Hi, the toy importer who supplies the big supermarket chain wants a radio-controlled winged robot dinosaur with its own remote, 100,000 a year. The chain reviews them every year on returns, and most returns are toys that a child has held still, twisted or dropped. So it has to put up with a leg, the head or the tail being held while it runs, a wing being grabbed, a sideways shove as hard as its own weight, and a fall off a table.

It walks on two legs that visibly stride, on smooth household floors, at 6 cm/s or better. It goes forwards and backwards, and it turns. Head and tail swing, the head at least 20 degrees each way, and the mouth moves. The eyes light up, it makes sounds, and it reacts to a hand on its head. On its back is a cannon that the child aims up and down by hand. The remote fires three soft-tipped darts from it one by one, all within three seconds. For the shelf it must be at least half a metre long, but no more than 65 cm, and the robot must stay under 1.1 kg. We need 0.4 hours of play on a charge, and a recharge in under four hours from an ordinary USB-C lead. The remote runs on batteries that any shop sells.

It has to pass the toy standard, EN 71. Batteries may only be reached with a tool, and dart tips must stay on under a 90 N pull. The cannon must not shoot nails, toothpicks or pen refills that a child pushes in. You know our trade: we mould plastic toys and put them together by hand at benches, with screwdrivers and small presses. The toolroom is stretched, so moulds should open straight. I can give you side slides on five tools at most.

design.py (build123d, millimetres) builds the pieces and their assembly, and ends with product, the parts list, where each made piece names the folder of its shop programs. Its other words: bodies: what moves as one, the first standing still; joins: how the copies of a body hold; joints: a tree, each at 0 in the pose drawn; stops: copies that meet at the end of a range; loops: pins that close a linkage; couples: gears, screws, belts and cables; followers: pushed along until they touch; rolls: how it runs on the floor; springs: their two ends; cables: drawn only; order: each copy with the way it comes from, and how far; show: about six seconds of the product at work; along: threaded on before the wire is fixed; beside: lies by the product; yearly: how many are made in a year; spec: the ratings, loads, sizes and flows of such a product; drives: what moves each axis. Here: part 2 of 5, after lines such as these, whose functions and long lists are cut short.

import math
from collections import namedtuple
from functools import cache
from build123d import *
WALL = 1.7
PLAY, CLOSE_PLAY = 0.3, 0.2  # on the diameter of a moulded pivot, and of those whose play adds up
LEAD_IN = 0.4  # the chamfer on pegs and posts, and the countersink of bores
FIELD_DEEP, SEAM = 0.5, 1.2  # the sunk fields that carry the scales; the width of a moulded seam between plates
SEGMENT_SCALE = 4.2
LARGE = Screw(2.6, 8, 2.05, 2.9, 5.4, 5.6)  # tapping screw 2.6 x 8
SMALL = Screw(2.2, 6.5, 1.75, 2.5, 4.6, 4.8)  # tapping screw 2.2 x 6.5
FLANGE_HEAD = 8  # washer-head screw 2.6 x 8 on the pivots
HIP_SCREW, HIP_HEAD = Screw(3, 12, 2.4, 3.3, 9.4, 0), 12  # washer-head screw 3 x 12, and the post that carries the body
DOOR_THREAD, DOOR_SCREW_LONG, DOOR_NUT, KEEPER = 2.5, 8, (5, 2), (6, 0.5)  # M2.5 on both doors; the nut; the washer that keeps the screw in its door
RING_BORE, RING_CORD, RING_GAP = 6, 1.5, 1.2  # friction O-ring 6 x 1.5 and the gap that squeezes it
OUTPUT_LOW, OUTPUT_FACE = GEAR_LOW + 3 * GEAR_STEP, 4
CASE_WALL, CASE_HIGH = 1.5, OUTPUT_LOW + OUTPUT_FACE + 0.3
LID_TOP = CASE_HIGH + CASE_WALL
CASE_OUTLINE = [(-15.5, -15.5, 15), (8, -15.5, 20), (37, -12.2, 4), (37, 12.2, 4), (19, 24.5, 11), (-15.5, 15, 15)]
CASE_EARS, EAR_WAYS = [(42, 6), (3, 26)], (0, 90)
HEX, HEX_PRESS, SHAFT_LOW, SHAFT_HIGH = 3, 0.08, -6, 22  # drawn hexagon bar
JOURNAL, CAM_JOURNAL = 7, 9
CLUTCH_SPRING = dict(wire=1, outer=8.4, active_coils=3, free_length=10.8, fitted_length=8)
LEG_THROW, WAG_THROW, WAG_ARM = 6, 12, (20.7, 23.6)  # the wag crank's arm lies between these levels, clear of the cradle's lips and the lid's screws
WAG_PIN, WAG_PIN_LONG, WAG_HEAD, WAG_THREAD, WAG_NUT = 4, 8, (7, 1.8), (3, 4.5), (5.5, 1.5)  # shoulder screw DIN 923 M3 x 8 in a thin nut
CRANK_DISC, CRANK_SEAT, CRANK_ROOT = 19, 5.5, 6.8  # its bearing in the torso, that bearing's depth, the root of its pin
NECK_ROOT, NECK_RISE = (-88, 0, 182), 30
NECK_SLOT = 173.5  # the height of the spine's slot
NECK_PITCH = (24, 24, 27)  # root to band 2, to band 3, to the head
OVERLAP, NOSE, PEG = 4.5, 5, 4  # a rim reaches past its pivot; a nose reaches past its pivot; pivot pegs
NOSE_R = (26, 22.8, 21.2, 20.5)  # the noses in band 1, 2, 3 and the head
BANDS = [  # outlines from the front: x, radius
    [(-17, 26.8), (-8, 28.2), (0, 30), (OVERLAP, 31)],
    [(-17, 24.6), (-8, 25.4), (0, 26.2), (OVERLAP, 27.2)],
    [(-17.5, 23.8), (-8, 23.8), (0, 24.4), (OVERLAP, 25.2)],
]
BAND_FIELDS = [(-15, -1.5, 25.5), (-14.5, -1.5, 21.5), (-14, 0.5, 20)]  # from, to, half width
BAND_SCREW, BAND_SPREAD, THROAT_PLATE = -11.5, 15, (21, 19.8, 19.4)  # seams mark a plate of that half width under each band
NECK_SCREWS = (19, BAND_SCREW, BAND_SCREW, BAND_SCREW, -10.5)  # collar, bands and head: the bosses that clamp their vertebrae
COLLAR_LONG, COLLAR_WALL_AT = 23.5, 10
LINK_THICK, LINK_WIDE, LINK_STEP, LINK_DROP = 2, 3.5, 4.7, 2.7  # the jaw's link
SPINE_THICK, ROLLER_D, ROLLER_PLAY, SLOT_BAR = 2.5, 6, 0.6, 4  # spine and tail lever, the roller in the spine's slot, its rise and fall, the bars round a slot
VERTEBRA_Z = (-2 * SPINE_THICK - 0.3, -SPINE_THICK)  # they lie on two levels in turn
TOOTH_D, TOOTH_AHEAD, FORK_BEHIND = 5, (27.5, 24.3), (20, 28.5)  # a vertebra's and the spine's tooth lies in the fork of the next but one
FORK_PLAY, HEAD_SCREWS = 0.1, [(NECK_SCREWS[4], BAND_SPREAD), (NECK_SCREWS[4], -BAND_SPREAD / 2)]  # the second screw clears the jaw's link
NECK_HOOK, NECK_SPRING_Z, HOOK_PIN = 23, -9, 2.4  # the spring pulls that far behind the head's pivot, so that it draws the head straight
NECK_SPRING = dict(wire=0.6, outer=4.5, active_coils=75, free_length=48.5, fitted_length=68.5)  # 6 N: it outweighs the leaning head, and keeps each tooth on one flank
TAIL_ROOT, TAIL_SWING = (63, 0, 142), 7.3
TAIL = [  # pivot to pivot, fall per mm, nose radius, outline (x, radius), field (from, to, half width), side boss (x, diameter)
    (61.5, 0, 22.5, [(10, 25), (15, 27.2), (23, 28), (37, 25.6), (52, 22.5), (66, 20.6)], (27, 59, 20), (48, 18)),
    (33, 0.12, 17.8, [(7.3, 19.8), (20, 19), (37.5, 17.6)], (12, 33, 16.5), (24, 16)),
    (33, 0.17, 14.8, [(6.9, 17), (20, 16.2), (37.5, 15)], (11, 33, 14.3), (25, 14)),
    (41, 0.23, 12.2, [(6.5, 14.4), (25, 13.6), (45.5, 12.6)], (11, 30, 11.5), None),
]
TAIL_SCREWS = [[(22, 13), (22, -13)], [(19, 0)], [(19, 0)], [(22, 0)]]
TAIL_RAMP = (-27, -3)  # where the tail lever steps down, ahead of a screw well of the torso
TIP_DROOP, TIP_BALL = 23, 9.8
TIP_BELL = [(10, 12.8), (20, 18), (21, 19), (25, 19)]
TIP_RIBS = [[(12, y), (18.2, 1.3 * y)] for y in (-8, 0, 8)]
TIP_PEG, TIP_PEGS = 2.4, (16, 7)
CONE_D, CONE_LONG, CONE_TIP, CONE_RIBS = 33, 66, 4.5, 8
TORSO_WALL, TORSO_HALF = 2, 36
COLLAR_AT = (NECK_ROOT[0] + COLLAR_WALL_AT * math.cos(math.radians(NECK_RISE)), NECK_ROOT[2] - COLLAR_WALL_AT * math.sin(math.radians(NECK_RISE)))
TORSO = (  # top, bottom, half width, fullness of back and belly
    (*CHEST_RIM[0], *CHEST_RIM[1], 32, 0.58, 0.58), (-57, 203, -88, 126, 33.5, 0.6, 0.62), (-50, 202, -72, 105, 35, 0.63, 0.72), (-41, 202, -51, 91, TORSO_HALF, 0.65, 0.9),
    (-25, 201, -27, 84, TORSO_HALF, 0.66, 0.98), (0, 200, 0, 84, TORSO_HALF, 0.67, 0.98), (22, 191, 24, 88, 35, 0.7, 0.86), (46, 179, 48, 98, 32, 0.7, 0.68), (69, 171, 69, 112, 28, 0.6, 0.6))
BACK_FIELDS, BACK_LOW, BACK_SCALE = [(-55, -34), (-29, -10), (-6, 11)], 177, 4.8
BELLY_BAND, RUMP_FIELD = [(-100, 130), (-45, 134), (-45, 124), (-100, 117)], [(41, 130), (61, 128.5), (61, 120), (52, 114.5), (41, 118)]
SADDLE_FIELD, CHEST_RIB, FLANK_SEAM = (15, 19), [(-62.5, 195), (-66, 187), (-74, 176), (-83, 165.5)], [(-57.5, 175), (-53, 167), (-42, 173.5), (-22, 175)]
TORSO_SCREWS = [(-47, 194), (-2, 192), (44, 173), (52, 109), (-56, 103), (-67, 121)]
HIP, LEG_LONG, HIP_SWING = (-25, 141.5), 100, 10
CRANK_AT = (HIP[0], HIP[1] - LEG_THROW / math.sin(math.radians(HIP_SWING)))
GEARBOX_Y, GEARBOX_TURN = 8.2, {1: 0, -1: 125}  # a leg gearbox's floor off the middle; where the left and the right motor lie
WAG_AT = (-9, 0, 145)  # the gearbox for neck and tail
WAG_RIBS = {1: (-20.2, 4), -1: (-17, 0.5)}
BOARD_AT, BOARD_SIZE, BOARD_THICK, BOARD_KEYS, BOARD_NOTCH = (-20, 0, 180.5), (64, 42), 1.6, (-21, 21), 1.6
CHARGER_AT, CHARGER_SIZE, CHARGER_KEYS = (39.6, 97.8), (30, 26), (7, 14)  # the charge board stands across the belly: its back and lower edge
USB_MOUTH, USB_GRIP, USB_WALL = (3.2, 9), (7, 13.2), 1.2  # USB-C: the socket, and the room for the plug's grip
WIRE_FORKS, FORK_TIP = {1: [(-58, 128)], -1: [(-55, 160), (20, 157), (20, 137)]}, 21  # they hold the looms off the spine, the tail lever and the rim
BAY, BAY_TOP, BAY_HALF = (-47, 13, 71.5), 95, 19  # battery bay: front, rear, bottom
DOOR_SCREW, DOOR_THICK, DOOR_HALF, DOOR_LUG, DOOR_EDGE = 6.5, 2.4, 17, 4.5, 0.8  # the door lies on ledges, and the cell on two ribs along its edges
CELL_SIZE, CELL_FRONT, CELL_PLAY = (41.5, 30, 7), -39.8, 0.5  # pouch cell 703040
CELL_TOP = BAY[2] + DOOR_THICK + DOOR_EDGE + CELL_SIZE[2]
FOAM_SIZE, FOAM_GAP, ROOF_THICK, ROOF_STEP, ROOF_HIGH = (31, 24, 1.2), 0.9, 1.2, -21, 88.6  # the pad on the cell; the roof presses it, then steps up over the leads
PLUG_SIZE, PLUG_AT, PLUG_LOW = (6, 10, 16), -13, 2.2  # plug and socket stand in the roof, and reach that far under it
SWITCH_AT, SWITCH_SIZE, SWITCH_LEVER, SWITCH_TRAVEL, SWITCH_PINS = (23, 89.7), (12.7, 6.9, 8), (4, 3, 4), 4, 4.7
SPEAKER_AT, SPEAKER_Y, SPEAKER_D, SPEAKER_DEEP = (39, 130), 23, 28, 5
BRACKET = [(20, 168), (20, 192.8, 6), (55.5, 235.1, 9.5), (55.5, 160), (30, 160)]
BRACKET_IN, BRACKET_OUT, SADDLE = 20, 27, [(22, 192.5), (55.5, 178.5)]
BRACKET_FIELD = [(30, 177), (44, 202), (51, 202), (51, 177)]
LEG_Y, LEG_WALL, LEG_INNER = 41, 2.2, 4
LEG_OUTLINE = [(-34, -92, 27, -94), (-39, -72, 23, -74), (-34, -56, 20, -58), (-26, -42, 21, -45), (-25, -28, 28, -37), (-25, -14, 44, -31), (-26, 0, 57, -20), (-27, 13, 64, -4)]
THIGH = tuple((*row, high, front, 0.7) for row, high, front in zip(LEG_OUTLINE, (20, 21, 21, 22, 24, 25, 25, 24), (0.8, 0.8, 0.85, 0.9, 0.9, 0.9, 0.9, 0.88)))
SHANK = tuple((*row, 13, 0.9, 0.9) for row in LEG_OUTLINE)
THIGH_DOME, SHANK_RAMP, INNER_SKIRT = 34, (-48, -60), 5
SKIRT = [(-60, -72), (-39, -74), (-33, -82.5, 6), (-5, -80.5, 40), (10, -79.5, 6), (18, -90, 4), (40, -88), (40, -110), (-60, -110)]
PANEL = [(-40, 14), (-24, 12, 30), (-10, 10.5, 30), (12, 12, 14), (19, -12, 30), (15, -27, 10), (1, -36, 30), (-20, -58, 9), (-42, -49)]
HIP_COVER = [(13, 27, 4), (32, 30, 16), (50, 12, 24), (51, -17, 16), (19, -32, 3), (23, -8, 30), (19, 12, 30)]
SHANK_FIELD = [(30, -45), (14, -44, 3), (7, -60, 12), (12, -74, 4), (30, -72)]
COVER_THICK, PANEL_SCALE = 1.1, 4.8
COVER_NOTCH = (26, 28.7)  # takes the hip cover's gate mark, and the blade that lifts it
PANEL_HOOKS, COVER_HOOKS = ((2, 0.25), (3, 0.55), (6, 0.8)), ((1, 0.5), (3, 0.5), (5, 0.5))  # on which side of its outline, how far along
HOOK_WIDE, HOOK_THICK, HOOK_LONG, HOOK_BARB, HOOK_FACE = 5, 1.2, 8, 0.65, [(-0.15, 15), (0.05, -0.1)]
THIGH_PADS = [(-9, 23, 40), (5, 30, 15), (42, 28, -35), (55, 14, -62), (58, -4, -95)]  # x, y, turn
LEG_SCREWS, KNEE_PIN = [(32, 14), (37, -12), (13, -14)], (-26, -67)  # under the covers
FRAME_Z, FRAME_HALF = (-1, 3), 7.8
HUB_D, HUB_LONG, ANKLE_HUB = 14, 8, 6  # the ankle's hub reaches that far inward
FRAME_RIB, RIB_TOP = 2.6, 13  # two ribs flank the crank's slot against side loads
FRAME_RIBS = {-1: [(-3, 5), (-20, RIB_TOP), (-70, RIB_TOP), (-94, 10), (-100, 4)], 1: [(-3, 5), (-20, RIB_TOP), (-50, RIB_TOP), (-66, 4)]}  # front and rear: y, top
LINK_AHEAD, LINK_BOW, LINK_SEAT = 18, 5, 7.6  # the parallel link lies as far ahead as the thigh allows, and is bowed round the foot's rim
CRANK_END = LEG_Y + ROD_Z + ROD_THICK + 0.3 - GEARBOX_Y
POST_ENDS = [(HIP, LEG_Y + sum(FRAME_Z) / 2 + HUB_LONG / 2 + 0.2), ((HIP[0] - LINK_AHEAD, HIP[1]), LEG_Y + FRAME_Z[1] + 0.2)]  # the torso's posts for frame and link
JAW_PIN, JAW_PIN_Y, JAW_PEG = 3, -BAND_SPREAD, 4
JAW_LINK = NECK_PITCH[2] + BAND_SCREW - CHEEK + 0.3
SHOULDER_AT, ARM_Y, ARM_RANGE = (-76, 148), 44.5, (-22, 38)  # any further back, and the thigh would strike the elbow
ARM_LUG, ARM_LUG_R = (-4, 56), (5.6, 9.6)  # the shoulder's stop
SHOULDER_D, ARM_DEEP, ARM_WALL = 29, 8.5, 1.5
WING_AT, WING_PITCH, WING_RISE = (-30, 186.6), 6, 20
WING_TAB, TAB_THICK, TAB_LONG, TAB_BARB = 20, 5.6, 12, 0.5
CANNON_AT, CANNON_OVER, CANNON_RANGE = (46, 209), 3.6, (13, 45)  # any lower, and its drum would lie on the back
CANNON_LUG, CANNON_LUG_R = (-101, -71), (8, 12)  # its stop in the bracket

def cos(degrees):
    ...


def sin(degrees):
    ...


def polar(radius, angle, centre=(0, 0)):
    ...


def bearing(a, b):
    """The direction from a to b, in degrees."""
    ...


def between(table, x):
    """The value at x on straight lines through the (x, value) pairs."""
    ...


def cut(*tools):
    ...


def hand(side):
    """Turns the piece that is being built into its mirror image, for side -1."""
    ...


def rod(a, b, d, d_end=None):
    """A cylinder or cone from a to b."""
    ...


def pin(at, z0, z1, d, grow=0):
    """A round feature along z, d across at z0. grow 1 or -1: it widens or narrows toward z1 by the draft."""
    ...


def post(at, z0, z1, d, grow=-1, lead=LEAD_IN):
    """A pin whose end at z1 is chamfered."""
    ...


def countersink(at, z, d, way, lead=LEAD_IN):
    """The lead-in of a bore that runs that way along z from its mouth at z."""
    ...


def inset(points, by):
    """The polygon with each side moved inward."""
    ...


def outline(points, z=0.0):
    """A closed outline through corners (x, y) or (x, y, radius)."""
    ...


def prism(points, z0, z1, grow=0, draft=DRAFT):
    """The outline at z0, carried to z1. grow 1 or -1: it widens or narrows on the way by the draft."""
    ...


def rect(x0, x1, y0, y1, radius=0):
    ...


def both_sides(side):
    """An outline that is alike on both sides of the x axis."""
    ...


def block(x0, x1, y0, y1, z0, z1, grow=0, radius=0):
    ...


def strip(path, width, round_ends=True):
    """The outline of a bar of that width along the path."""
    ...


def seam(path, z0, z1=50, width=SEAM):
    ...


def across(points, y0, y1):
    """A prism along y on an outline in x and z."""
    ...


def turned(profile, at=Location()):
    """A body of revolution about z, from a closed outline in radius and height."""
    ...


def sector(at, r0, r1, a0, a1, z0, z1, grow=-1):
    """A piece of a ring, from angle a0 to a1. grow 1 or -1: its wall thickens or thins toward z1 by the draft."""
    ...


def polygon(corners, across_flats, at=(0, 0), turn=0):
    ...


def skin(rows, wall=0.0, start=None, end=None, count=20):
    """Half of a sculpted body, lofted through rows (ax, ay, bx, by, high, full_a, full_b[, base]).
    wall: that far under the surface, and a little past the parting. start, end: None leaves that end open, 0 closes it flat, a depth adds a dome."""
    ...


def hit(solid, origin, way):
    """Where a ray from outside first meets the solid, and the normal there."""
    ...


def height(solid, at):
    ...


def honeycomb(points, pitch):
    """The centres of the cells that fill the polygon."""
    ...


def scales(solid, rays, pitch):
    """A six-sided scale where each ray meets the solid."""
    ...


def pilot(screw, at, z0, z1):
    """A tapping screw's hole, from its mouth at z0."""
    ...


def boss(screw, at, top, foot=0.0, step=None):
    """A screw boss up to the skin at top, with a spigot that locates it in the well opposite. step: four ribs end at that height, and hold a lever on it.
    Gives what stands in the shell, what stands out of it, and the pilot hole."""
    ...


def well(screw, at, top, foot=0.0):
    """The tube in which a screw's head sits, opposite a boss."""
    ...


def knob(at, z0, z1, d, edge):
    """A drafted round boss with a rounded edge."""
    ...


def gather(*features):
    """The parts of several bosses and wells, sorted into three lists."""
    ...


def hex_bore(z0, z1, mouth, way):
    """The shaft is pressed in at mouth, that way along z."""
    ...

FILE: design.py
def make_hex_shaft():
    with BuildPart() as shaft:
        with BuildSketch():
            RegularPolygon(HEX / 2, 6, major_radius=False)
        extrude(amount=SHAFT_HIGH - SHAFT_LOW)
    return shaft.part


def spring(wire, outer, fitted_length, **_):
    """A coil spring, drawn as the room that its coils take."""
    with BuildPart() as coil:
        with BuildSketch():
            Circle(outer / 2)
            Circle(outer / 2 - wire, mode=Mode.SUBTRACT)
        extrude(amount=fitted_length)
    return coil.part


def make_clutch_spring():
    return spring(**CLUTCH_SPRING)


def make_leg_crank():
    """A cup that runs in the torso's wall. Its flange lies behind that wall, so that no pull on the leg draws it off the shaft."""
    disc, flange, r, at = TORSO_HALF - 0.5 - GEARBOX_Y, TORSO_HALF - CRANK_SEAT - 0.3 - GEARBOX_Y, CRANK_DISC / 2, (LEG_THROW, 0)
    with BuildPart() as crank:
        add(turned([(0, disc), (r - 0.05, disc), (r + 0.05, flange), (r + 1.7, flange), (r + 1.7, flange - 1.5), (r - 1.5, flange - 1.5), (r - 1.6, disc - 2.5), (0, disc - 2.5)]))
        add([pin((0, 0), OUTPUT_LOW + OUTPUT_FACE, disc - 2, JOURNAL - 0.05, 1), pin(at, disc - 1, LEG_Y + FRAME_Z[0] - 0.3 - GEARBOX_Y, CRANK_ROOT, -1), post(at, disc, CRANK_END, LARGE.boss + 0.1, lead=0.3)])
        cut(hex_bore(0, SHAFT_HIGH + 0.5, OUTPUT_LOW + OUTPUT_FACE, 1), pilot(LARGE, at, CRANK_END, disc))
    return crank.part


def roller_span():
    """The roller's ends on the wag crank's pin: it lies between the tail lever and the pin's head, with room to rise and fall."""
    slot = NECK_SLOT - WAG_AT[2]
    return WAG_ARM[1] + 0.3 + SPINE_THICK + ROLLER_PLAY - slot, WAG_ARM[1] + WAG_PIN_LONG - ROLLER_PLAY - slot


def make_fork_roller():
    """Runs in the spine's slot."""
    low, high = roller_span()
    with BuildPart() as roller:
        add(post((0, 0), high, low, ROLLER_D, 0, 0.3))
        cut(pin((0, 0), -9, 9, WAG_PIN + CLOSE_PLAY), countersink((0, 0), high, WAG_PIN + CLOSE_PLAY, -1, 0.3))
    return roller.part


def make_wag_crank():
    """Its pin is a shoulder screw, which goes in last through spine, roller and tail lever, into a nut that is pressed in from below."""
    (low, high), (flats, thick), at = WAG_ARM, WAG_NUT, (WAG_THROW, 0)
    with BuildPart() as crank:
        add([pin((0, 0), OUTPUT_LOW + OUTPUT_FACE, low + 1, JOURNAL), prism(strip([(0, 0), at], JOURNAL + 1.6), low, high)])
        cut(hex_bore(0, high + 1, OUTPUT_LOW + OUTPUT_FACE, 1), prism(polygon(6, flats - 0.06, at), low - 1, low + thick), pin(at, low, high + 1, WAG_THREAD[0] + 0.1))
    return crank.part


# ---------------------------------------------------------------- neck bands and tail segments: upper and lower half shells

def half_round(profile, fall=0.0, sink=0.0):
    """The upper half of a body of revolution about x. profile: (x, radius) points, and lists of them for curves. Its axis falls toward +x."""
    runs = [[(x, r, 0) for x, r in (p if isinstance(p, list) else [p])] for p in profile]
    runs = [[(runs[0][0][0], 0, 0)], *runs, [(runs[-1][-1][0], 0, 0)]]
    edges = [Edge.make_spline(run) for run in runs if len(run) > 1] + [Edge.make_line(a[-1], b[0]) for a, b in zip(runs, runs[1:] + runs[:1])]
    solid = Solid.revolve(Face(Wire(edges)), 360 if sink else 180, Axis.X)
    if sink:
        solid = solid.rotate(Axis.X, -90)  # whole, with its seam underneath
    return solid.transform_geometry(Matrix([[1, 0, 0, 0], [0, 1, 0, 0], [-fall, 0, 1, 0]])) if fall else solid


def segment_skin(shape, nose_x, nose_r, fall, wall=0.0):
    """A nose that lies in the segment ahead, a shoulder, and the body. With wall: the room inside, open at both ends."""
    (x0, r0), (x1, r1), past = shape[0], shape[-1], 2 * bool(wall)
    nose = [(nose_x - NOSE - past, nose_r - 0.9 - wall), (nose_x - 1.5, nose_r - wall), (x0 - 0.6 + wall, nose_r - wall)]
    body = [(x0 + wall + 0.7, r0 - wall), *((x, r - wall) for x, r in shape[1:-1]), (x1 - 0.6 * (not wall), r1 - wall)]
    return half_round([*nose, (x0 + wall, r0 - wall - 0.7), body, *([(x1 + past, r1 - wall)] if wall else [(x1 - 0.3, r1 - 0.4), (x1 + 0.2, r1 - 3)])], fall, wall)


def nose_relief(x):
    """The nose's sides are cut back, so that it can swing."""
    return prism([(x + 1.5, -32), (x - NOSE + 0.5, -2), (x - NOSE + 0.5, 2), (x + 1.5, 32), (x - 15, 32), (x - 15, -32)], -15, 40, 1)


def pivot_peg(x, nose_top):
    """A thrust face over the nose that this piece holds, and the peg that enters it."""
    return [pin((x, 0), nose_top + 0.2, nose_top + 9, PEG + 2.2, 1), post((x, 0), nose_top + 1, nose_top - WALL - 0.6, PEG + 0.03)]


def segment_half(shape, nose_x, nose_r, socket_x, socket_r, fall, side, screws, field=None, side_boss=None, pegged=False, play=PLAY, plate=None):
    """side 1: the upper half, with bosses and the scaled field; -1: the lower, with the screws' wells.
    screws: (place, level of the joint, level of the shoulder over a link). socket_r: the radius of the nose that it holds."""
    fall *= side
    outer, radius = segment_skin(shape, nose_x, nose_r, fall), lambda x: between(shape, x)
    joints = [boss(SMALL, at, height(outer, at), level, step) if side > 0 else well(SMALL, at, height(outer, at), -level) for at, level, step in screws]
    stands, juts, holes = gather(*joints)
    stands += [block(shape[0][0] + 0.9, x, y - 1.2 + 0.6 * side, y + 1.2 - 0.6 * side, 7, 40, 1) for (x, y), _, _ in screws if x - shape[0][0] < 7]  # webs to the shoulder
    stands += pivot_peg(socket_x, socket_r - fall * socket_x + 3.4 * abs(fall) + 0.3 * pegged)
    with BuildPart() as half:
        add(outer)
        if side_boss:
            x, d = side_boss
            dome = [(radius(x) - 4, d / 2), (radius(x) + 0.6, d / 2 - 0.4), (radius(x) + 1, 0.32 * d), [(radius(x) + 1.6, 0.3 * d), (radius(x) + 2.7, 0.18 * d), (radius(x) + 3.1, 0.5)]]
            shear = Matrix([[1, 0, 0, x], [0, 1, 0, 0], [-fall, 0, 1, -fall * x]])
            add([half_round(dome).rotate(Axis.Z, turn).transform_geometry(shear) for turn in (90, -90)])
        cut(segment_skin(shape, nose_x, nose_r, fall, WALL).cut(*stands))
        nose = nose_r - fall * nose_x
        add(juts + [post((nose_x, 0), nose - 1, nose + 4, PEG, 0)] * pegged)
        holes += [pin((nose_x, 0), nose - 5, nose + 2, PEG + play)] * (not pegged)
        cut(*holes, nose_relief(nose_x))
        if plate and side < 0:
            seams = [seam([(shape[0][0] + 1.6, s * plate), (shape[-1][0] - 2, s * (plate + 2))], 5) for s in (-1, 1)]
            cut(*Compound(seams).cut(segment_skin(shape, nose_x, nose_r, fall, FIELD_DEEP)).solids())
        if field and side > 0:
            x0, x1, wide = field
            floor = segment_skin(shape, nose_x, nose_r, fall, FIELD_DEEP)
            cut(block(x0, x1, -wide, wide, -fall * x1, 60, 1, 1.5).cut(floor))
            arc = lambda x: radius(x) * min(math.asin(min(wide / radius(x), 1)), math.radians(68))
            cells = honeycomb([(x0, -arc(x0)), (x1, -arc(x1)), (x1, arc(x1)), (x0, arc(x0))], SEGMENT_SCALE)
            ways = [(x, Vector(0, math.sin(s / radius(x)), math.cos(s / radius(x)))) for x, s in cells]
            add(scales(floor, [(Vector(x, 0, -fall * x) + way * 50, -way) for x, way in ways], SEGMENT_SCALE))
        hand(side)
    return half.part


def band_half(k, side):
    """Neck band k = 0, 1, 2, from its rear pivot. Its bosses clamp a vertebra; on the last band one also carries the jaw's link."""
    level = VERTEBRA_Z[(k + 1) % 2]
    screws = [((BAND_SCREW, s * BAND_SPREAD), level, level + SPINE_THICK + (LINK_THICK + 0.3) * (k == 2 and s < 0)) for s in (-1, 1)]
    return segment_half(BANDS[k], -NECK_PITCH[k], NOSE_R[k + 1], 0, NOSE_R[k], 0, side, screws, BAND_FIELDS[k], play=CLOSE_PLAY, plate=THROAT_PLATE[k])


def tail_half(k, side):
    pitch, fall, nose_r, shape, field, side_boss = TAIL[k]
    screws = [(at, -fall * at[0], -fall * at[0] + SPINE_THICK if k == 0 else None) for at in TAIL_SCREWS[k]]
    return segment_half(shape, 0, nose_r, pitch, TAIL[k + 1][2] if k < 3 else TIP_BALL, fall, side, screws, field, side_boss, pegged=k == 0)


def collar_skin(wall=0.0):
    """The first nose, and the two flanges that grip the torso's front wall."""
    r, at, past = NOSE_R[0], COLLAR_WALL_AT, 2 * bool(wall)
    flanges = [] if wall else [(at - 2.2, r), (at - 1.7, r + 1.5), (at - 0.5, r + 1.5), (at, r), (at + TORSO_WALL + 0.6, r), (at + TORSO_WALL + 1.1, r + 1.2), (at + TORSO_WALL + 2.2, r + 1.2), (at + TORSO_WALL + 2.7, r)]
    return half_round([(-NOSE - past, r - 0.9 - wall), (-1.5, r - wall), *flanges, (COLLAR_LONG + past, r - wall), *[(COLLAR_LONG + 0.5, r - 3)] * (not wall)], 0, wall)


def collar_half(side):
    outer, places = collar_skin(), [(NECK_SCREWS[0], s * BAND_SPREAD) for s in (-1, 1)]
    stands, juts, holes = gather(*(boss(SMALL, at, height(outer, at), VERTEBRA_Z[0], VERTEBRA_Z[0] + SPINE_THICK) if side > 0 else well(SMALL, at, height(outer, at), -VERTEBRA_Z[0]) for at in places))
    if side < 0:  # the neck spring's post ends under the vertebra, which keeps the hook on it
        x, shoulder = NECK_SCREWS[0], 0.9 - NECK_SPRING_Z
        stands += [block(x - 1.3, x + 4, -0.7, 0.7, shoulder, 30, 1), block(x - 0.6, x + 0.6, -2.2, 2.2, shoulder, 30, 1), post((x, 0), shoulder + 0.5, 0.2 - VERTEBRA_Z[0], HOOK_PIN, lead=0.3)]
    with BuildPart() as half:
        add(outer)
        add([block(COLLAR_WALL_AT - 1, COLLAR_WALL_AT + TORSO_WALL + 1.5, *sorted((s * 25, s * (NOSE_R[0] + 1.1))), 0, 2) for s in (-1, 1)])  # keys against turning
        cut(collar_skin(WALL).cut(*stands))
        if juts:
            add(juts)
        cut(*holes, nose_relief(0), pin((0, 0), NOSE_R[0] - 5, NOSE_R[0] + 2, PEG + CLOSE_PLAY))
        hand(side)
    return half.part


def make_neck_collar_upper():
    return collar_half(1)


def make_neck_collar_lower():
    return collar_half(-1)


def make_neck_band_1_upper():
    return band_half(0, 1)


def make_neck_band_1_lower():
    return band_half(0, -1)


def make_neck_band_2_upper():
    return band_half(1, 1)


def make_neck_band_2_lower():
    return band_half(1, -1)


def make_neck_band_3_upper():
    return band_half(2, 1)


def make_neck_band_3_lower():
    return band_half(2, -1)


def make_tail_1_upper():
    return tail_half(0, 1)


def make_tail_1_lower():
    return tail_half(0, -1)


def make_tail_2_upper():
    return tail_half(1, 1)


def make_tail_2_lower():
    return tail_half(1, -1)


def make_tail_3_upper():
    return tail_half(2, 1)


def make_tail_3_lower():
    return tail_half(2, -1)


def make_tail_4_upper():
    return tail_half(3, 1)


def make_tail_4_lower():
    return tail_half(3, -1)


def flat_link(path, thick, wide, bores):
    """A flat bar along the path, with an eye at each end."""
    with BuildPart() as link:
        add(prism(strip(path, wide, False), 0, thick))
        add([pin(at, 0, thick, bore + 3) for at, bore in zip((path[0], path[-1]), bores)])
        cut(*(pin(at, -1, thick + 1, bore) for at, bore in zip((path[0], path[-1]), bores)))
        cut(*(countersink(at, z, bore, way, 0.3) for at, bore in zip((path[0], path[-1]), bores) for z, way in ((0, 1), (thick, -1))))
    return link.part


def crossbar(ahead=None, more=()):
    """The bar that a pair of bosses clamps, and its eyes. ahead: the reach of its round-headed tooth, whose shank is waisted for the fork."""
    eyes = [(0, s * BAND_SPREAD) for s in (-1, 1)]
    bar = prism(strip(eyes, SMALL.boss + 3), 0, SPINE_THICK)
    if ahead:
        bar = bar.fuse(prism(both_sides([(0, 3.5), (7 - ahead, 1.1), (-ahead, 1)]), 0, SPINE_THICK), pin((-ahead, 0), 0, SPINE_THICK, TOOTH_D))
    return bar, [pin(at, -1, 5, SMALL.boss + CLOSE_PLAY) for at in (*eyes, *more)]


def fork(low=0.0):
    """The fork behind a crossbar, and its slot with a flared mouth."""
    (root, end), half, gap = FORK_BEHIND, TOOTH_D / 2 + 3.3, (TOOTH_D + FORK_PLAY) / 2
    prong = [(0, 3.5), (root - 6, 3.5), (root - 2, half, 2), (end, half, 1)]
    slot = [(root - 1, gap, 0.9 * gap), (end - LEAD_IN, gap), (end + 1, gap + 1 + LEAD_IN)]
    return prism(both_sides(prong), low, SPINE_THICK), prism(both_sides(slot), -0.3, 5)


def make_vertebra():
    """Its shank springs aside if the head is held, until the rims of the bands meet."""
    (bar, eyes), (prongs, slot) = crossbar(TOOTH_AHEAD[0]), fork()
    with BuildPart() as vertebra:
        add([bar, prongs])
        cut(*eyes, slot)
    return vertebra.part


def hook_course():
    """The head fork's floor, and its tail that steps down to the neck spring."""
    end, low = FORK_BEHIND[1], NECK_SPRING_Z - VERTEBRA_Z[0]
    return [(end - 2, -1.1), (end + 0.2, -1.1), (end + 2.8, low), (NECK_HOOK - NECK_SCREWS[4] + HOOK_PIN / 2, low)]


def make_head_fork():
    """The last vertebra has no tooth. The neck spring hangs in the eye of its tail."""
    (bar, eyes), (prongs, slot), course = crossbar(more=[(0, HEAD_SCREWS[1][1])]), fork(-1.9), hook_course()
    with BuildPart() as last:
        add([bar, prongs.cut(block(-5, FORK_BEHIND[0] - 7, -9, 9, -5, 0))])
        cut(*eyes, slot)
        add(across(strip(course, 1.6, False), -2.6, 2.6))
        cut(block(course[-1][0] - HOOK_PIN - 1.4, course[-1][0] - HOOK_PIN, -0.7, 0.7, -9, 9))
    return last.part


def make_neck_spring():
    return spring(**NECK_SPRING)


def make_jaw_link():
    """From its post on the last band it steps down toward the jaw's pivot. The jaw's pin rocks in its eye."""
    low, step, tip = -LINK_DROP, LINK_STEP, (JAW_LINK, 0)
    with BuildPart() as link:
        add([pin((0, 0), 0, LINK_THICK, SMALL.boss + 3.2), block(2, step + 1, -LINK_WIDE / 2, LINK_WIDE / 2, 0, LINK_THICK), block(step, step + 2.4, -LINK_WIDE / 2, LINK_WIDE / 2, low, LINK_THICK)])
        add([prism(strip([(step + 1, 0), (JAW_LINK - 1.5, 0)], LINK_WIDE, False), low, low + LINK_THICK), pin(tip, low, low + LINK_THICK, JAW_PIN + 3.4)])
        cut(pin((0, 0), -1, 5, SMALL.boss + 0.2), pin(tip, low - 1, 5, JAW_PIN + 0.45))
    return link.part


def spine_course():
    """In the neck's frame: from the first band's screws down the neck, then level over the crank."""
    level, reach = NECK_SLOT - NECK_ROOT[2], WAG_AT[0] - NECK_ROOT[0] + WAG_THROW + ROLLER_D / 2 + 0.8 + SLOT_BAR
    knee = (-level - SPINE_THICK / 2 * cos(NECK_RISE)) / sin(NECK_RISE)
    return [(BAND_SCREW, -SPINE_THICK / 2), (knee, -SPINE_THICK / 2), polar(math.hypot(reach, level), bearing((0, 0), (reach, level)) + NECK_RISE)]


def make_neck_spine():
    course, (bar, eyes) = spine_course(), crossbar(TOOTH_AHEAD[1])
    end, half = Pos(course[-1][0], 0, course[-1][1]) * Rot(0, -NECK_RISE, 0), ROLLER_D / 2 + 0.2 + SLOT_BAR
    with BuildPart() as spine:
        add(across(strip(course, SPINE_THICK, False), -half, half))
        add(bar.cut(*eyes).moved(Pos(BAND_SCREW, 0, -SPINE_THICK)))
        cut(prism(strip([(-half - 2 * WAG_THROW - 1.6, 0), (-half, 0)], ROLLER_D + 0.4), -3, 3).moved(end))
    return spine.part


def tail_lever_course():
    fork, seat = WAG_AT[2] + WAG_ARM[1] + 0.3 + SPINE_THICK / 2 - TAIL_ROOT[2], SPINE_THICK / 2 - TAIL[0][1] * TAIL_SCREWS[0][0][0]
    return [(WAG_AT[0] - TAIL_ROOT[0] - WAG_THROW - WAG_PIN / 2 - 0.8 - SLOT_BAR, fork), (TAIL_RAMP[0], fork), (TAIL_RAMP[1], seat), (TAIL_SCREWS[0][0][0], seat)]


def make_tail_lever():
    course, eyes = tail_lever_course(), TAIL_SCREWS[0]
    (end, fork), seat, half = course[0], course[-1][1], (WAG_PIN + PLAY) / 2 + SLOT_BAR
    with BuildPart() as lever:
        add(across(strip(course, SPINE_THICK, False), -half, half))
        add(prism(strip(eyes, SMALL.boss + 3.2), seat - SPINE_THICK / 2, seat + SPINE_THICK / 2))
        cut(*(pin(at, seat - 5, seat + 5, SMALL.boss + 0.25) for at in eyes))
        cut(prism(strip([(end + half, 0), (end + half + 2 * WAG_THROW + 1.4, 0)], WAG_PIN + PLAY), fork - 3, fork + 3))
    return lever.part


def tip_skin(wall=0.0):
    """The tail's grey collar: a ball in the last segment, and a bell with a lip over the cone's flange."""
    r, x0, (x1, r1) = TIP_BALL - wall, TIP_BELL[0][0], TIP_BELL[-1]
    ball_end = [(r * sin(a), r * cos(a)) for a in (-42 - 14 * bool(wall), -20, 0, 20, 36)]
    bell = [(x + wall * (k == 0), q - 1.1 * wall) for k, (x, q) in enumerate(TIP_BELL[:-1])]
    lip = [(x1 - 0.8 * wall, r1 - wall), (x1 - 0.8 * wall + 0.3, CONE_D / 2 - 0.2), (x1 + 2, CONE_D / 2 - 0.6)] if wall else [(x1, r1), (x1 + 0.5, r1 - 4)]
    return half_round([ball_end, (x0 - 0.8 + wall, ball_end[-1][1] - 0.1), *bell, *lip], 0, wall)


def tip_bore():
    return rod((*polar(-12, 90 + TIP_DROOP), 0), (*polar(12, 90 + TIP_DROOP), 0), PEG + PLAY)


def tip_half(side):
    """Two pegs of the right half locate the left."""
    (x, y), key = TIP_PEGS, block(TIP_BELL[-2][0], TIP_BELL[-1][0], -1.1, 1.1, CONE_D / 2 - 0.5, 20)
    with BuildPart() as half:
        add([tip_skin(), *(prism(strip(path, 2.1), 25, 3, 1) & half_round([(x, r + 0.7) for x, r in TIP_BELL[:2]]) for path in TIP_RIBS)])
        cut(tip_skin(WALL - 0.2).cut(key, *(pin((x, s * y), 0, 20, TIP_PEG + 2.8, 1) for s in (-1, 1))), tip_bore())
        for at in ((x, y), (x, -y)):
            if side > 0:
                cut(pin(at, -1, 7, TIP_PEG + 0.15, -1), countersink(at, 0, TIP_PEG + 0.1, 1, 0.3))
            else:
                add(post(at, 1, -3, TIP_PEG, lead=0.3))
        hand(side)
    return half.part


def make_tail_collar_left():
    return tip_half(1)


def make_tail_collar_right():
    return tip_half(-1)


def make_tail_cone():
    r, tip = CONE_D / 2, CONE_TIP / 2
    with BuildPart() as cone:
        add(turned([(0, 0), (r + 0.7, 0), (r + 0.7, 1.5), (r - 0.7, 1.5), (r - 1.1, 4), (tip + 0.6, CONE_LONG - 7), (tip, CONE_LONG, 1.8), (0, CONE_LONG)]))
        add([rod((*polar(r - 1.45, (k + 0.5) * 360 / CONE_RIBS), 1), (*polar(tip + 1.7, (k + 0.5) * 360 / CONE_RIBS), CONE_LONG - 10), 2.3, 1.7) for k in range(CONE_RIBS)])
        cut(turned([(0, -1), (r - 2.6, -1), (r - 3.2, 4), (1.5, CONE_LONG - 12, 1), (0, CONE_LONG - 12)]), *(block(*sorted((s * (r - 0.65), s * (r + 2))), -1.2, 1.2, -1, 1.6) for s in (-1, 1)))  # hollow; the notches key it
    return cone.part


# ---------------------------------------------------------------- torso: x and y are the side view, z runs outward

def torso_skin(wall=0.0):
    return skin(TORSO, wall, 0, 0, 18)


def ear_places(side):
    """Where the ears of that side's leg gearbox lie."""
    return [polar(math.hypot(*ear), GEARBOX_TURN[side] + side * bearing((0, 0), ear), CRANK_AT) for ear in CASE_EARS]


def bay_box():
    """The battery bay, and the lug for its door's nut."""
    return block(BAY[0], DOOR_SCREW - 2.6, BAY[2], BAY_TOP, 0, BAY_HALF, -1, 1).fuse(block(0, BAY[1] - 2, BAY[2] + 1, BAY_TOP - 8, 0, DOOR_LUG, -1, 1))


def wing_socket(wall, deeper=0):
    """The sleeve for a wing's tab; wall 0 gives its bore."""
    box = block(-WING_TAB / 2 - wall, WING_TAB / 2 + wall, -TAB_THICK / 2 - wall, TAB_THICK / 2 + wall, TORSO_HALF - TAB_LONG - deeper, TORSO_HALF + (not wall), 1 - 2 * bool(wall))
    return box.moved(Pos(*WING_AT) * Rot(0, 0, -WING_PITCH))


def bracket(wall=0.0):
    level = lambda by, z: outline(inset([(*p, 0)[:2] + (max((*p, 0)[2] - by, 0),) for p in BRACKET], by), z)
    return Solid.make_loft([level(wall, -wall / 2), level(wall + 0.4, BRACKET_OUT - 1.4 - wall / 2), level(wall + 1.6, BRACKET_OUT - wall)], ruled=True)


def over_saddle(z0, z1, lower=0.0, grow=-1):
    (x0, y0), (x1, y1) = SADDLE
    return prism([(x0 - 8, y0 - lower), (x0, y0 - lower), (x1 + 5, y1 - 2 - lower), (x1 + 5, 240), (x0 - 8, 240)], z0, z1, grow)


def cannon_stops():
    """The two pads that the cannon's lug meets, and the rib that backs them."""
    low, high, (r0, r1), z = CANNON_LUG[1] - CANNON_RANGE[0], CANNON_LUG[0] - CANNON_RANGE[1] + 360, CANNON_LUG_R, BRACKET_IN + 0.3
    return [*(sector(CANNON_AT, r0 - 0.2, r1 + 0.2, a, a + 10, z, 28, 1) for a in (low, high - 10)), sector(CANNON_AT, r0 + 1.1, r1 - 1.1, low + 5, high - 5, z + 0.1, 28, 1)]


@cache
def torso_outside():
    """What both halves have in common outside."""
    floor = torso_skin(0.7)
    with BuildPart() as outside:
        add(torso_skin())
        fields = [block(a, b, BACK_LOW, 215, 0.6, 50, 1, 1.9) for a, b in (*BACK_FIELDS, SADDLE_FIELD)] + [prism(BELLY_BAND, 0.6, 50, 1), prism(RUMP_FIELD, 12, 50, 1), seam(FLANK_SEAM, 26)]
        cut(*Compound(fields).cut(floor).solids())
        add(prism(strip(CHEST_RIB, 4.2), 40, 14, 1) & torso_skin(-0.9))
        pads = [knob(SHOULDER_AT, 15, ARM_Y - ARM_DEEP - RING_GAP, 25, 1), knob(CRANK_AT, 25, TORSO_HALF + 0.2, CRANK_DISC + 4.5, 0.5)]
        pads.append(block(SWITCH_AT[0] - 4, SWITCH_AT[0] + SWITCH_SIZE[0] / 2 + WALL, SWITCH_AT[1] - 1.5, SWITCH_AT[1] + 3, 0, SWITCH_SIZE[1] / 2 + WALL, -1, 1))
        add([bracket().cut(over_saddle(-1, BRACKET_IN)), bay_box(), wing_socket(2.2, 5), *pads])
    return outside.part


def usb_block(size, y0, y1, more=0.0):
    """Half of an opening on the charge socket's axis."""
    x = CHARGER_AT[0] - BOARD_THICK - USB_MOUTH[0] / 2
    return block(x - size[0] / 2 - more, x + size[0] / 2 + more, y0, y1, -1, size[1] / 2 + more, -1)

def torso_openings():
    """The notches in each half's rim: for neck, tail, wires, switch, charge socket and its lamp, battery door and its screw."""
    slot, usb = (SWITCH_LEVER[0] + SWITCH_TRAVEL + 1) / 2, CHARGER_AT[1] - 0.1 - USB_WALL
    tail, (x, _, z), (sx, sy), (front, rear, bottom) = TAIL[0][2] + 0.25, TAIL_ROOT, SWITCH_AT, BAY
    return [rod((*polar(-2, -NECK_RISE, COLLAR_AT), 0), (*polar(3, -NECK_RISE, COLLAR_AT), 0), 2 * NOSE_R[0] + 0.3), block(-2, 3.5, -2.1, 2.1, 20, NOSE_R[0] + 1.3).moved(Pos(*COLLAR_AT) * Rot(0, 0, -NECK_RISE)),
            rod((x + 3, z, 0), (x + 12, z, 0), 2 * tail + 1.6, 2 * tail + 3.4), rod((x, z - tail - 4.2, 0), (x, z + tail + 4.2, 0), PEG + PLAY), rod((38, 180, 0), (41, 192, 0), 5),
            block(sx - slot, sx + slot, sy - 8, sy, -1, SWITCH_LEVER[1] / 2 + 0.5), rod((DOOR_SCREW, bottom - 0.5, 0), (DOOR_SCREW, bottom + DOOR_SCREW_LONG + 1, 0), DOOR_THREAD + 0.3),
            usb_block(USB_GRIP, usb - 7, usb), usb_block(USB_MOUTH, usb - 1, usb + 3, 0.2), usb_block((1.4, USB_GRIP[1] - 0.6), usb - 1.1, usb + 2.9),
            block(front + 3.8, DOOR_SCREW - 2.1, bottom - 1, bottom + DOOR_THICK + 0.23, -1, DOOR_HALF + 0.2, -1), block(0, rear + 1, bottom - 1, bottom + DOOR_THICK + 0.07, -1, DOOR_LUG + 0.5, -1)]


def barb_room(more=0.0):
    half = TAB_THICK / 2 + more
    return block(-WING_TAB / 2 - 1.2 - more, WING_TAB / 2 + 1.2 + more, -half - 0.9, half + 0.5, 0.5 - 2 * more, TORSO_HALF - TAB_LONG + more, -1).moved(Pos(*WING_AT) * Rot(0, 0, -WING_PITCH))


def bay_room(wall=WALL):
    return block(BAY[0] + wall, DOOR_SCREW - 2.6 - wall, BAY[2] + wall, BAY_TOP - 1, -1, BAY_HALF - wall, -1)


def flare(x0, x1, y0, y1, z, lead=0.8):
    """The lead-in of a slot whose mouth lies at z."""
    return prism(rect(x0 - lead, x1 + lead, y0 - lead, y1 + lead), z - 0.1, z + 2 * lead + 0.3, -1, 27)


def board_groove(edge):
    """A blade whose groove takes the edge of a board at one of its notches. The board lies on y = 0."""
    return block(-0.7, 0.7, -2.2, BOARD_THICK + 2.2, edge - 2, 40, 1).cut(block(-5, 5, -0.1, BOARD_THICK + 0.1, 0, edge + 0.15), flare(-5, 5, -0.1, BOARD_THICK + 0.1, edge - 2, 0.5))


def torso_half(side):
    """side 1: the left half, with the screws' wells; -1: the right, with their bosses and the speaker."""
    outside, floor, lid = torso_outside(), torso_skin(0.7), GEARBOX_Y + LID_TOP
    stands, juts, holes = gather(*((well if side > 0 else boss)(LARGE, at, height(outside, at)) for at in TORSO_SCREWS))
    stands += [prism(strip([at, polar(11, turn, at)], 2.4, False), 0.5, 40, 1) for at, turn in zip(TORSO_SCREWS[:2] + TORSO_SCREWS[3:5], (90, 90, -55, -130))]  # webs to the wall

    # seats of the gearboxes, the boards, the looms, the switch and the speaker
    stands += [pin(at, lid, 40, SMALL.boss + 0.4, 1) for at in ear_places(side)] + [pin(CRANK_AT, TORSO_HALF - CRANK_SEAT, 40, CRANK_DISC + 3.5, 1), wing_socket(2)]
    holes += [pilot(SMALL, at, lid, lid + 6) for at in ear_places(side)] + [pin(CRANK_AT, 20, 40, CRANK_DISC + 0.4), countersink(CRANK_AT, TORSO_HALF - CRANK_SEAT, CRANK_DISC + 0.4, 1), wing_socket(0, 1), barb_room()]
    low, high = WAG_AT[2] - CASE_WALL - 0.1, WAG_AT[2] + LID_TOP + 0.1
    case = prism(inset(CASE_OUTLINE, -0.15), 0, high - low).moved(Plane((WAG_AT[0], low, 0), x_dir=(1, 0, 0), z_dir=(0, 1, 0)).location)
    case = case if side > 0 else case.mirror(Plane.XY)
    sweep = rod((WAG_AT[0], high - 1, 0), (WAG_AT[0], high + 5, 0), 2 * WAG_THROW + WAG_THREAD[0] + 1.2)  # of the wag pin's tip
    cradle = [block(x - 0.6, x + 0.6, low - 3, high + 1.9, 9, 40, 1).cut(case, sweep, flare(x - 5, x + 5, low, high, 9)) for x in WAG_RIBS[side]]
    cradle += [block(x - 0.6, x + 0.6, low + 1, low + 8, 3, 40, 1) for x in (WAG_AT[0] + CASE_OUTLINE[0][0] - 0.9, WAG_AT[0] + CASE_OUTLINE[2][0] + 0.8)][side > 0:]
    (cx, cy), charger_half = CHARGER_AT, CHARGER_SIZE[1] / 2
    grooves = [board_groove(BOARD_SIZE[1] / 2 - BOARD_NOTCH).moved(Pos(BOARD_AT[0] + x, BOARD_AT[2])) for x in BOARD_KEYS]
    grooves += [board_groove(charger_half - BOARD_NOTCH).moved(Pos(cx, cy + up) * Rot(0, 0, 90)) for up in CHARGER_KEYS]
    stands += [block(cx - 1.4, cx - 0.2, cy - 3, cy + CHARGER_KEYS[-1], charger_half + 0.3, 40, 1), block(SWITCH_AT[0] + SWITCH_SIZE[0] / 2 + 1, cx + 2, cy - 12, cy - 0.25, -2, 40, 1)]  # these take the push of the charging plug
    stands += [block(x - 3.6, x + 3.6, y - 0.7, y + 0.7, FORK_TIP, 40, 1).cut(block(x - 1.6, x + 1.6, y - 5, y + 5, 0, FORK_TIP + 6, -1), flare(x - 1.3, x + 1.3, y - 5, y + 5, FORK_TIP)) for x, y in WIRE_FORKS[side]]
    (sx, sy), (long, wide, tall) = SWITCH_AT, SWITCH_SIZE
    stands += cradle + grooves + [block(sx + s * long / 2 - 1.4, sx + s * long / 2 + 1.4, sy - 8, sy + high, 0, 40, 1) for s, high in ((-1, 4), (1, tall - 0.3))]
    stands.append(block(sx - 3.5, sx + long / 2 + 1.5, sy + tall - 0.5, sy + tall + 1.5, 1.6, 40, 1))
    holes += [block(sx - long / 2 - 0.1, sx + long / 2 + 0.1, sy - 0.05, sy + tall + 0.05, -1, wide / 2 + 0.05)]
    if side < 0:
        stands += [pin(SPEAKER_AT, SPEAKER_Y - 2.5, 40, SPEAKER_D + 2.6, 1).cut(pin(SPEAKER_AT, 10, SPEAKER_Y, SPEAKER_D + 0.2), pin(SPEAKER_AT, 45, 10, SPEAKER_D - 2.5, 1))]
        holes += [pin(at, 24, 40, 2.4) for at in [SPEAKER_AT] + [polar(6, a, SPEAKER_AT) for a in range(0, 360, 60)]]

    # pivots of tail, arm, cannon and leg
    tail, pad = TAIL[0][2] + 0.25, ARM_Y - ARM_DEEP - RING_GAP
    stands += [block(TAIL_ROOT[0] - 4, TAIL_ROOT[0] + 8, *sorted((TAIL_ROOT[2] + s * (tail + 0.2), TAIL_ROOT[2] + s * (tail + 2.2))), -1, 30, 1) for s in (-1, 1)]
    stands += [pin(SHOULDER_AT, pad - 5, pad, 9, 1)]
    holes += [pin(SHOULDER_AT, 20, 40, LARGE.boss + PLAY), sector(SHOULDER_AT, ARM_LUG_R[0] - 0.3, ARM_LUG_R[1] + 0.3, ARM_LUG[0] - ARM_RANGE[1], ARM_LUG[1] - ARM_RANGE[0], 24, 40, 0)]
    holes += [pin(CANNON_AT, 10, 40, LARGE.boss + PLAY), pin(CANNON_AT, BRACKET_OUT - 3, 40, FLANGE_HEAD + 0.6)]
    (_, hip_end), (link, link_end), r = *POST_ENDS, HIP_SCREW.boss / 2
    hub, eye = hip_end - HUB_LONG - 0.4, LEG_Y + FRAME_Z[0] - 0.2
    juts += [turned([(0, TORSO_HALF - 1.5), (HUB_D / 2, TORSO_HALF - 1.5), (HUB_D / 2 - 0.1, hub), (r + 0.8, hub), (r, hub + 0.8), (r - 0.1, hip_end - LEAD_IN), (r - 0.1 - LEAD_IN, hip_end), (0, hip_end)], Pos(*HIP))]
    juts += [pin(link, TORSO_HALF - 1.5, eye, LINK_SEAT, -1), post(link, eye - 1, link_end, LARGE.boss + 0.1, lead=0.3)]
    stands += [pin(HIP, TORSO_HALF - 4.5, 40, HIP_SCREW.boss + 0.4, 1), block(HIP[0] - 1.2, HIP[0] + 1.2, CRANK_AT[1] + CRANK_DISC / 2 + 1.2, HIP[1] + 24, lid + 2.3, 40, 1)]  # the hip's screw reaches through the wall into these
    holes += [pilot(HIP_SCREW, HIP, hip_end, hip_end - HIP_SCREW.length - 0.6), pilot(LARGE, link, link_end, link_end - LARGE.length - 0.6), pin(CRANK_AT, 20, TORSO_HALF - CRANK_SEAT, CRANK_DISC + 5, -1)]

    # battery bay: its roof, the ribs round the cell, the door's ledges, the plug's notch, and the door's nut
    (front, _, bottom), (plug_x, plug_y, _), back = BAY, PLUG_SIZE, DOOR_SCREW - 2.6 - WALL
    low, half, ledge = CELL_TOP + FOAM_GAP, ROOF_THICK / 2, bottom + DOOR_THICK + 1.5
    cell = block(CELL_FRONT - CELL_PLAY - 0.1, 10, bottom, low + 0.4, -2, CELL_SIZE[1] / 2 + CELL_PLAY, -1)
    roof = [(front, low + half), (ROOF_STEP - half, low + half), (ROOF_STEP - half, ROOF_HIGH + half), (back + half + 0.3, ROOF_HIGH + half), (back + half + 0.3, low - 1)]
    ribs = [(-1.1, low + half, -2), (8, low + half, -2), (31.5, ROOF_HIGH + half, plug_y / 2 + 2)]
    stands += [prism(strip(roof, ROOF_THICK, False), -2, 40, 1), *(block(CELL_FRONT + x - 0.6, CELL_FRONT + x + 0.6, ledge + 0.2 - (x > 0), top, z, 30, 1).cut(cell) for x, top, z in ribs)]
    stands.append(block(front + 1, back + 1, bottom + 0.5, ledge, CELL_SIZE[1] / 2 + CELL_PLAY + 0.1, 30, 1))
    holes += [block(PLUG_AT - plug_x / 2 - 0.1, PLUG_AT + plug_x / 2 + 0.1, ROOF_HIGH - 1, ROOF_HIGH + 3, -1, plug_y / 2 + 0.1)]
    holes += [across([(DOOR_SCREW + u, v) for u, v in polygon(6, DOOR_NUT[0] + 0.2, turn=30)], ledge, ledge + DOOR_NUT[1] + 0.1)]

    room = torso_skin(TORSO_WALL).fuse(bracket(WALL).cut(over_saddle(-3, 40, TORSO_WALL, 1)), pin(SHOULDER_AT, 0.5, pad - TORSO_WALL, 21, -1), bay_room())
    fin = (bracket(WALL) & over_saddle(BRACKET_IN - 1, 40, -0.3)).cut(pin(CANNON_AT, BRACKET_IN, 40, 11.5, 1), *cannon_stops())
    with BuildPart() as half:
        add(outside)
        cut(room.cut(*stands), fin)
        add(juts)
        cut(*holes, *torso_openings(), prism(BRACKET_FIELD, BRACKET_OUT - FIELD_DEEP, BRACKET_OUT + 0.1))
        axis = BACK_LOW - 12
        cells = [c for a, b in BACK_FIELDS for c in honeycomb(rect(a - 0.5, b + 0.5, 9, 42), BACK_SCALE)]
        rays = [((x, axis + 60 * math.cos(s / 35), 60 * math.sin(s / 35)), (0, -math.cos(s / 35), -math.sin(s / 35))) for x, s in cells]
        rays += [((*c, 60), (0, 0, -1)) for field in (BELLY_BAND, RUMP_FIELD) for c in honeycomb(field, BACK_SCALE) if c[0] > SHOULDER_AT[0] - 4 and (side > 0 or math.dist(c, SPEAKER_AT) > 10)]
        clear = lambda p: all(math.dist((p.X, p.Y), at) > 5.2 for at in TORSO_SCREWS) and not (abs(p.X - WING_AT[0]) < 15 and abs(p.Y - WING_AT[1]) < 7.8)
        pattern = [s for s in scales(floor, rays, BACK_SCALE) if clear(s.center())]
        add(pattern + scales(block(20, 60, 160, 220, 20, BRACKET_OUT - FIELD_DEEP), [((*c, 60), (0, 0, -1)) for c in honeycomb(BRACKET_FIELD, SEGMENT_SCALE) if c[1] > 180], SEGMENT_SCALE))
        hand(side)
    return half.part


def make_torso_left():
    return torso_half(1)


def make_torso_right():
    return torso_half(-1)


def make_battery_door():
    """It swings about its tongue. A push on it goes into the ledges, and its middle gives less than the ribs are high."""
    front, edge, at = BAY[0] + 4.2, CELL_SIZE[1] / 2 - 1.5, (DOOR_SCREW, 0)
    with BuildPart() as door:
        add([block(front, DOOR_SCREW - 2.6, -DOOR_HALF, DOOR_HALF, 0, DOOR_THICK, radius=1), block(0, BAY[1] - 2, -DOOR_LUG, DOOR_LUG, 0, DOOR_THICK, radius=2)])
        add(block(front - 1.6, front + 1, -8, 8, WALL + 0.25, WALL + 1.5))  # tongue
        add([block(CELL_FRONT + 1, CELL_FRONT + CELL_SIZE[0] - 5, *sorted((s * edge, s * (edge - 1.5))), 1, DOOR_THICK + DOOR_EDGE) for s in (-1, 1)])
        cut(pin(at, -1, 5, DOOR_THREAD + 0.3), pin(at, DOOR_THICK - KEEPER[1] - 0.1, 5, KEEPER[0] + 0.2), *(block(x, x + 1.2, -7, 7, -1, 0.4) for x in (-34, -31, -28)))
    return door.part


def keyed_edge(keys, half):
    """A board's side at -y, with the notches that the torso's blades enter."""
    return [p for x in keys for p in ((x - 0.9, -half), (x - 0.9, BOARD_NOTCH - half, 0.5), (x + 0.9, BOARD_NOTCH - half, 0.5), (x + 0.9, -half))]


def board_outline():
    long, wide = BOARD_SIZE
    return both_sides([(-long / 2, -wide / 2, 1), *keyed_edge(BOARD_KEYS, wide / 2), (long / 2, -wide / 2, 1)])


def charger_outline():
    long, wide = CHARGER_SIZE
    return both_sides([(0, 3.5 - wide / 2), (3.5, -wide / 2), *keyed_edge(CHARGER_KEYS, wide / 2), (long, -wide / 2, 1)])


def make_charge_board():
    with BuildPart() as board:
        add(prism(charger_outline(), 0, BOARD_THICK))
    return board.part


def make_main_board():
    with BuildPart() as board:
        add(prism(board_outline(), 0, BOARD_THICK))
    return board.part


# ---------------------------------------------------------------- legs

def thigh_skin(wall=0.0):
    return skin(THIGH, wall, None, THIGH_DOME, 22)


def shank_skin(wall=0.0):
    """The inner shell: flat where it lies against the torso, round below the belly."""
    top, (y0, y1) = LEG_INNER - wall, SHANK_RAMP
    flat = prism([(60, top), (y0 - 0.3 * wall, top, 8), (y1 - 8 - 0.3 * wall, top + 13.5), (y1 - 8, 30), (60, 30)], -70, 90).moved(Plane.YZ.location)
    return skin(SHANK, wall, None, THIGH_DOME, 22).cut(flat)


def grown(points, by):
    return inset(points, -by)


def hook_places(points, hooks):
    """Where a cover's hooks catch: under its edge, with x pointing out. Its outline runs clockwise."""
    for k, along in hooks:
        a, b = points[k], points[k + 1]
        at = polar(along * math.dist(a[:2], b[:2]), bearing(a, b), a)
        yield Pos(*at, height(thigh_skin(COVER_THICK), at) - HOOK_LONG) * Rot(0, 0, bearing(a, b) + 90)


def hook_slots():
    half = HOOK_WIDE / 2 + 1.6
    return [block(-HOOK_THICK - 0.9, 0.14, -half, half, -1, 20, 1).moved(place) for cover in ((PANEL, PANEL_HOOKS), (HIP_COVER, COVER_HOOKS)) for place in hook_places(*cover)]


def hook_shape(profile):
    """A profile across a hook's width, which narrows toward its tip."""
    return across(profile, -HOOK_WIDE, HOOK_WIDE) & block(-5, 5, -HOOK_WIDE / 2, HOOK_WIDE / 2, -3, 25, 1)


@cache
def thigh_outer():
    outer, floor = thigh_skin(), thigh_skin(COVER_THICK)
    stands, _, holes = gather(*(well(LARGE, at, 26, FRAME_Z[1]) for at in LEG_SCREWS))
    catches, half = [*hook_places(PANEL, PANEL_HOOKS), *hook_places(HIP_COVER, COVER_HOOKS)], HOOK_WIDE / 2
    stands += [block(0, 1.6, -half - 1, half + 1, 0, 20, 1).moved(place) for place in catches]
    holes += hook_slots()
    with BuildPart() as shell:
        add(outer)
        cut(*Compound([prism(grown(PANEL, 0.15), 1, 40), prism(grown(HIP_COVER, 0.15), 1, 40).fuse(pin(COVER_NOTCH, 1, 40, 3)), prism(SHANK_FIELD, 1, 40)]).cut(floor).solids())
        cut(thigh_skin(LEG_WALL).cut(*stands, pin(KNEE_PIN, 0, 30, 6, 1)))
        cut(*holes, pin(KNEE_PIN, -1, 13, 3.3, -1), prism(SKIRT, -1, 40, 1))
        pad = Solid.make_loft([outline([(-5.6, -4.6), (5.6, -4.6), (7.6, 4.6), (-7.6, 4.6)], -1.7), outline([(-3.2, -2.3), (3.2, -2.3), (4.6, 2.3), (-4.6, 2.3)], 0.6)], ruled=True)
        for x, y, turn in THIGH_PADS:
            at, normal = hit(outer, (x, y, 100), (0, 0, -1))
            along = Vector(*polar(1, turn), 0)
            add(pad.moved(Plane(at, x_dir=along - normal * normal.dot(along), z_dir=normal).location))
    return shell.part


@cache
def thigh_inner():
    stands, juts, holes = gather(*(boss(LARGE, at, LEG_INNER + 0.35, -FRAME_Z[1], -FRAME_Z[0]) for at in LEG_SCREWS))
    throw = CRANK_AT[1] - HIP[1]
    with BuildPart() as shell:
        add(shank_skin())
        cut(shank_skin(WALL).cut(*stands, pin(KNEE_PIN, 0, 30, 4.2, 1)))
        add([*juts, post(KNEE_PIN, 1, -2.5, 3.1, 0)])
        cut(*holes, prism(SKIRT, -1, 40, 1).moved(Pos(0, INNER_SKIRT)))
        cut(pin((0, 0), -1, 9, HUB_D + 1.4), prism(strip([polar(LINK_AHEAD, 180 + s * HIP_SWING) for s in (-1, 1)], LINK_SEAT + 1.4), -1, 9), prism(strip([(0, throw + LEG_THROW), (0, throw - LEG_THROW)], CRANK_ROOT + 1.2), -1, 9))
    return shell.part


@cache
def thigh_cover(points, hooks, scaled):
    """A piece of the thigh's skin that snaps into its own recess, over the screws. Its barbs have square backs."""
    top, back = thigh_skin(-0.15), -HOOK_THICK
    hook = hook_shape([(back - 0.25, 15), *HOOK_FACE, (HOOK_BARB - 0.02, HOOK_FACE[-1][1]), (HOOK_BARB, -0.6), (-0.05, -2.6), (back + 0.25, -2.6)])
    with BuildPart() as cover:
        add(prism(list(points), 1.1, 40) & top)
        cut(thigh_skin(COVER_THICK - 0.06))
        add([hook.moved(place) & thigh_skin(0.4) for place in hook_places(points, hooks)])
        if scaled:
            front, field = [(r[1], r[0]) for r in LEG_OUTLINE], Face(outline(list(points)))
            cells = [c for c in honeycomb(list(points), PANEL_SCALE) if c[0] > between(front, c[1]) + 1.8 and field.is_inside(c) and field.outer_wire().distance_to(c) > PANEL_SCALE / 2]
            add(scales(top, [((*c, 100), (0, 0, -1)) for c in cells], PANEL_SCALE))
    return cover.part


def handed(piece, side):
    with BuildPart() as copy:
        add(piece)
        hand(side)
    return copy.part


@cache
def leg_frame():
    """Hip, crank slot and ankle in one channel, with an arm for the shells' screws."""
    (low, high), throw, ankle, hub = FRAME_Z, CRANK_AT[1] - HIP[1], (0, -LEG_LONG), (sum(FRAME_Z) - HUB_LONG) / 2
    web = [(-FRAME_HALF, 0), (-FRAME_HALF, -LEG_LONG - 3, 2.5), (0, -LEG_LONG - 5, 5), (5, -LEG_LONG - 2, 4), (5, 14 - LEG_LONG), (FRAME_HALF, FRAME_RIBS[1][-1][0] - 2), (FRAME_HALF, 0)]
    bars = [([(0, 0), LEG_SCREWS[0]], 9), (LEG_SCREWS[:2], 9.4), (LEG_SCREWS[1:], 9), ([LEG_SCREWS[2], (0, -17)], 9.2)]
    with BuildPart() as frame:
        add([prism(web, low, high), *(prism(strip(path, wide), low, high) for path, wide in bars)])
        for side, crest in FRAME_RIBS.items():
            rib = block(*sorted((side * (FRAME_HALF - 0.05), side * (FRAME_HALF - FRAME_RIB))), crest[-1][0], crest[0][0], high - 0.5, RIB_TOP + 1, -1)
            add(rib & prism([(5, 0), (5, crest[0][1]), *crest, (-LEG_LONG - 5, crest[-1][1]), (-LEG_LONG - 5, 0)], -20, 20).moved(Plane.YZ.location))
        add([pin((0, 0), hub, hub + HUB_LONG, HUB_D), pin(ankle, low + 0.5, low - ANKLE_HUB, 9.6, -1)])
        cut(pin((0, 0), hub - 1, 9, HIP_SCREW.boss + CLOSE_PLAY + 0.05, -1), countersink((0, 0), hub, HIP_SCREW.boss + CLOSE_PLAY, 1, 0.9))
        cut(pin(ankle, high + 1, low - ANKLE_HUB - 1, LARGE.boss + PLAY, -1), countersink(ankle, high, LARGE.boss + PLAY, -1), *(pin(at, -9, 9, LARGE.boss + PLAY) for at in LEG_SCREWS))
        cut(prism(strip([(0, throw + LEG_THROW + 0.5), (0, throw - LEG_THROW - 0.5)], LARGE.boss + PLAY), -9, 9))
    return frame.part


def make_left_leg_frame():
    return handed(leg_frame(), 1)


def make_right_leg_frame():
    return handed(leg_frame(), -1)


def make_parallel_link():
    course = [(0, 0), (LINK_BOW, 25 - LEG_LONG), (LINK_BOW, 14 - LEG_LONG), (0, -LEG_LONG)]
    return flat_link(course, FRAME_Z[1] - FRAME_Z[0], 4.4, [LARGE.boss + CLOSE_PLAY] * 2)
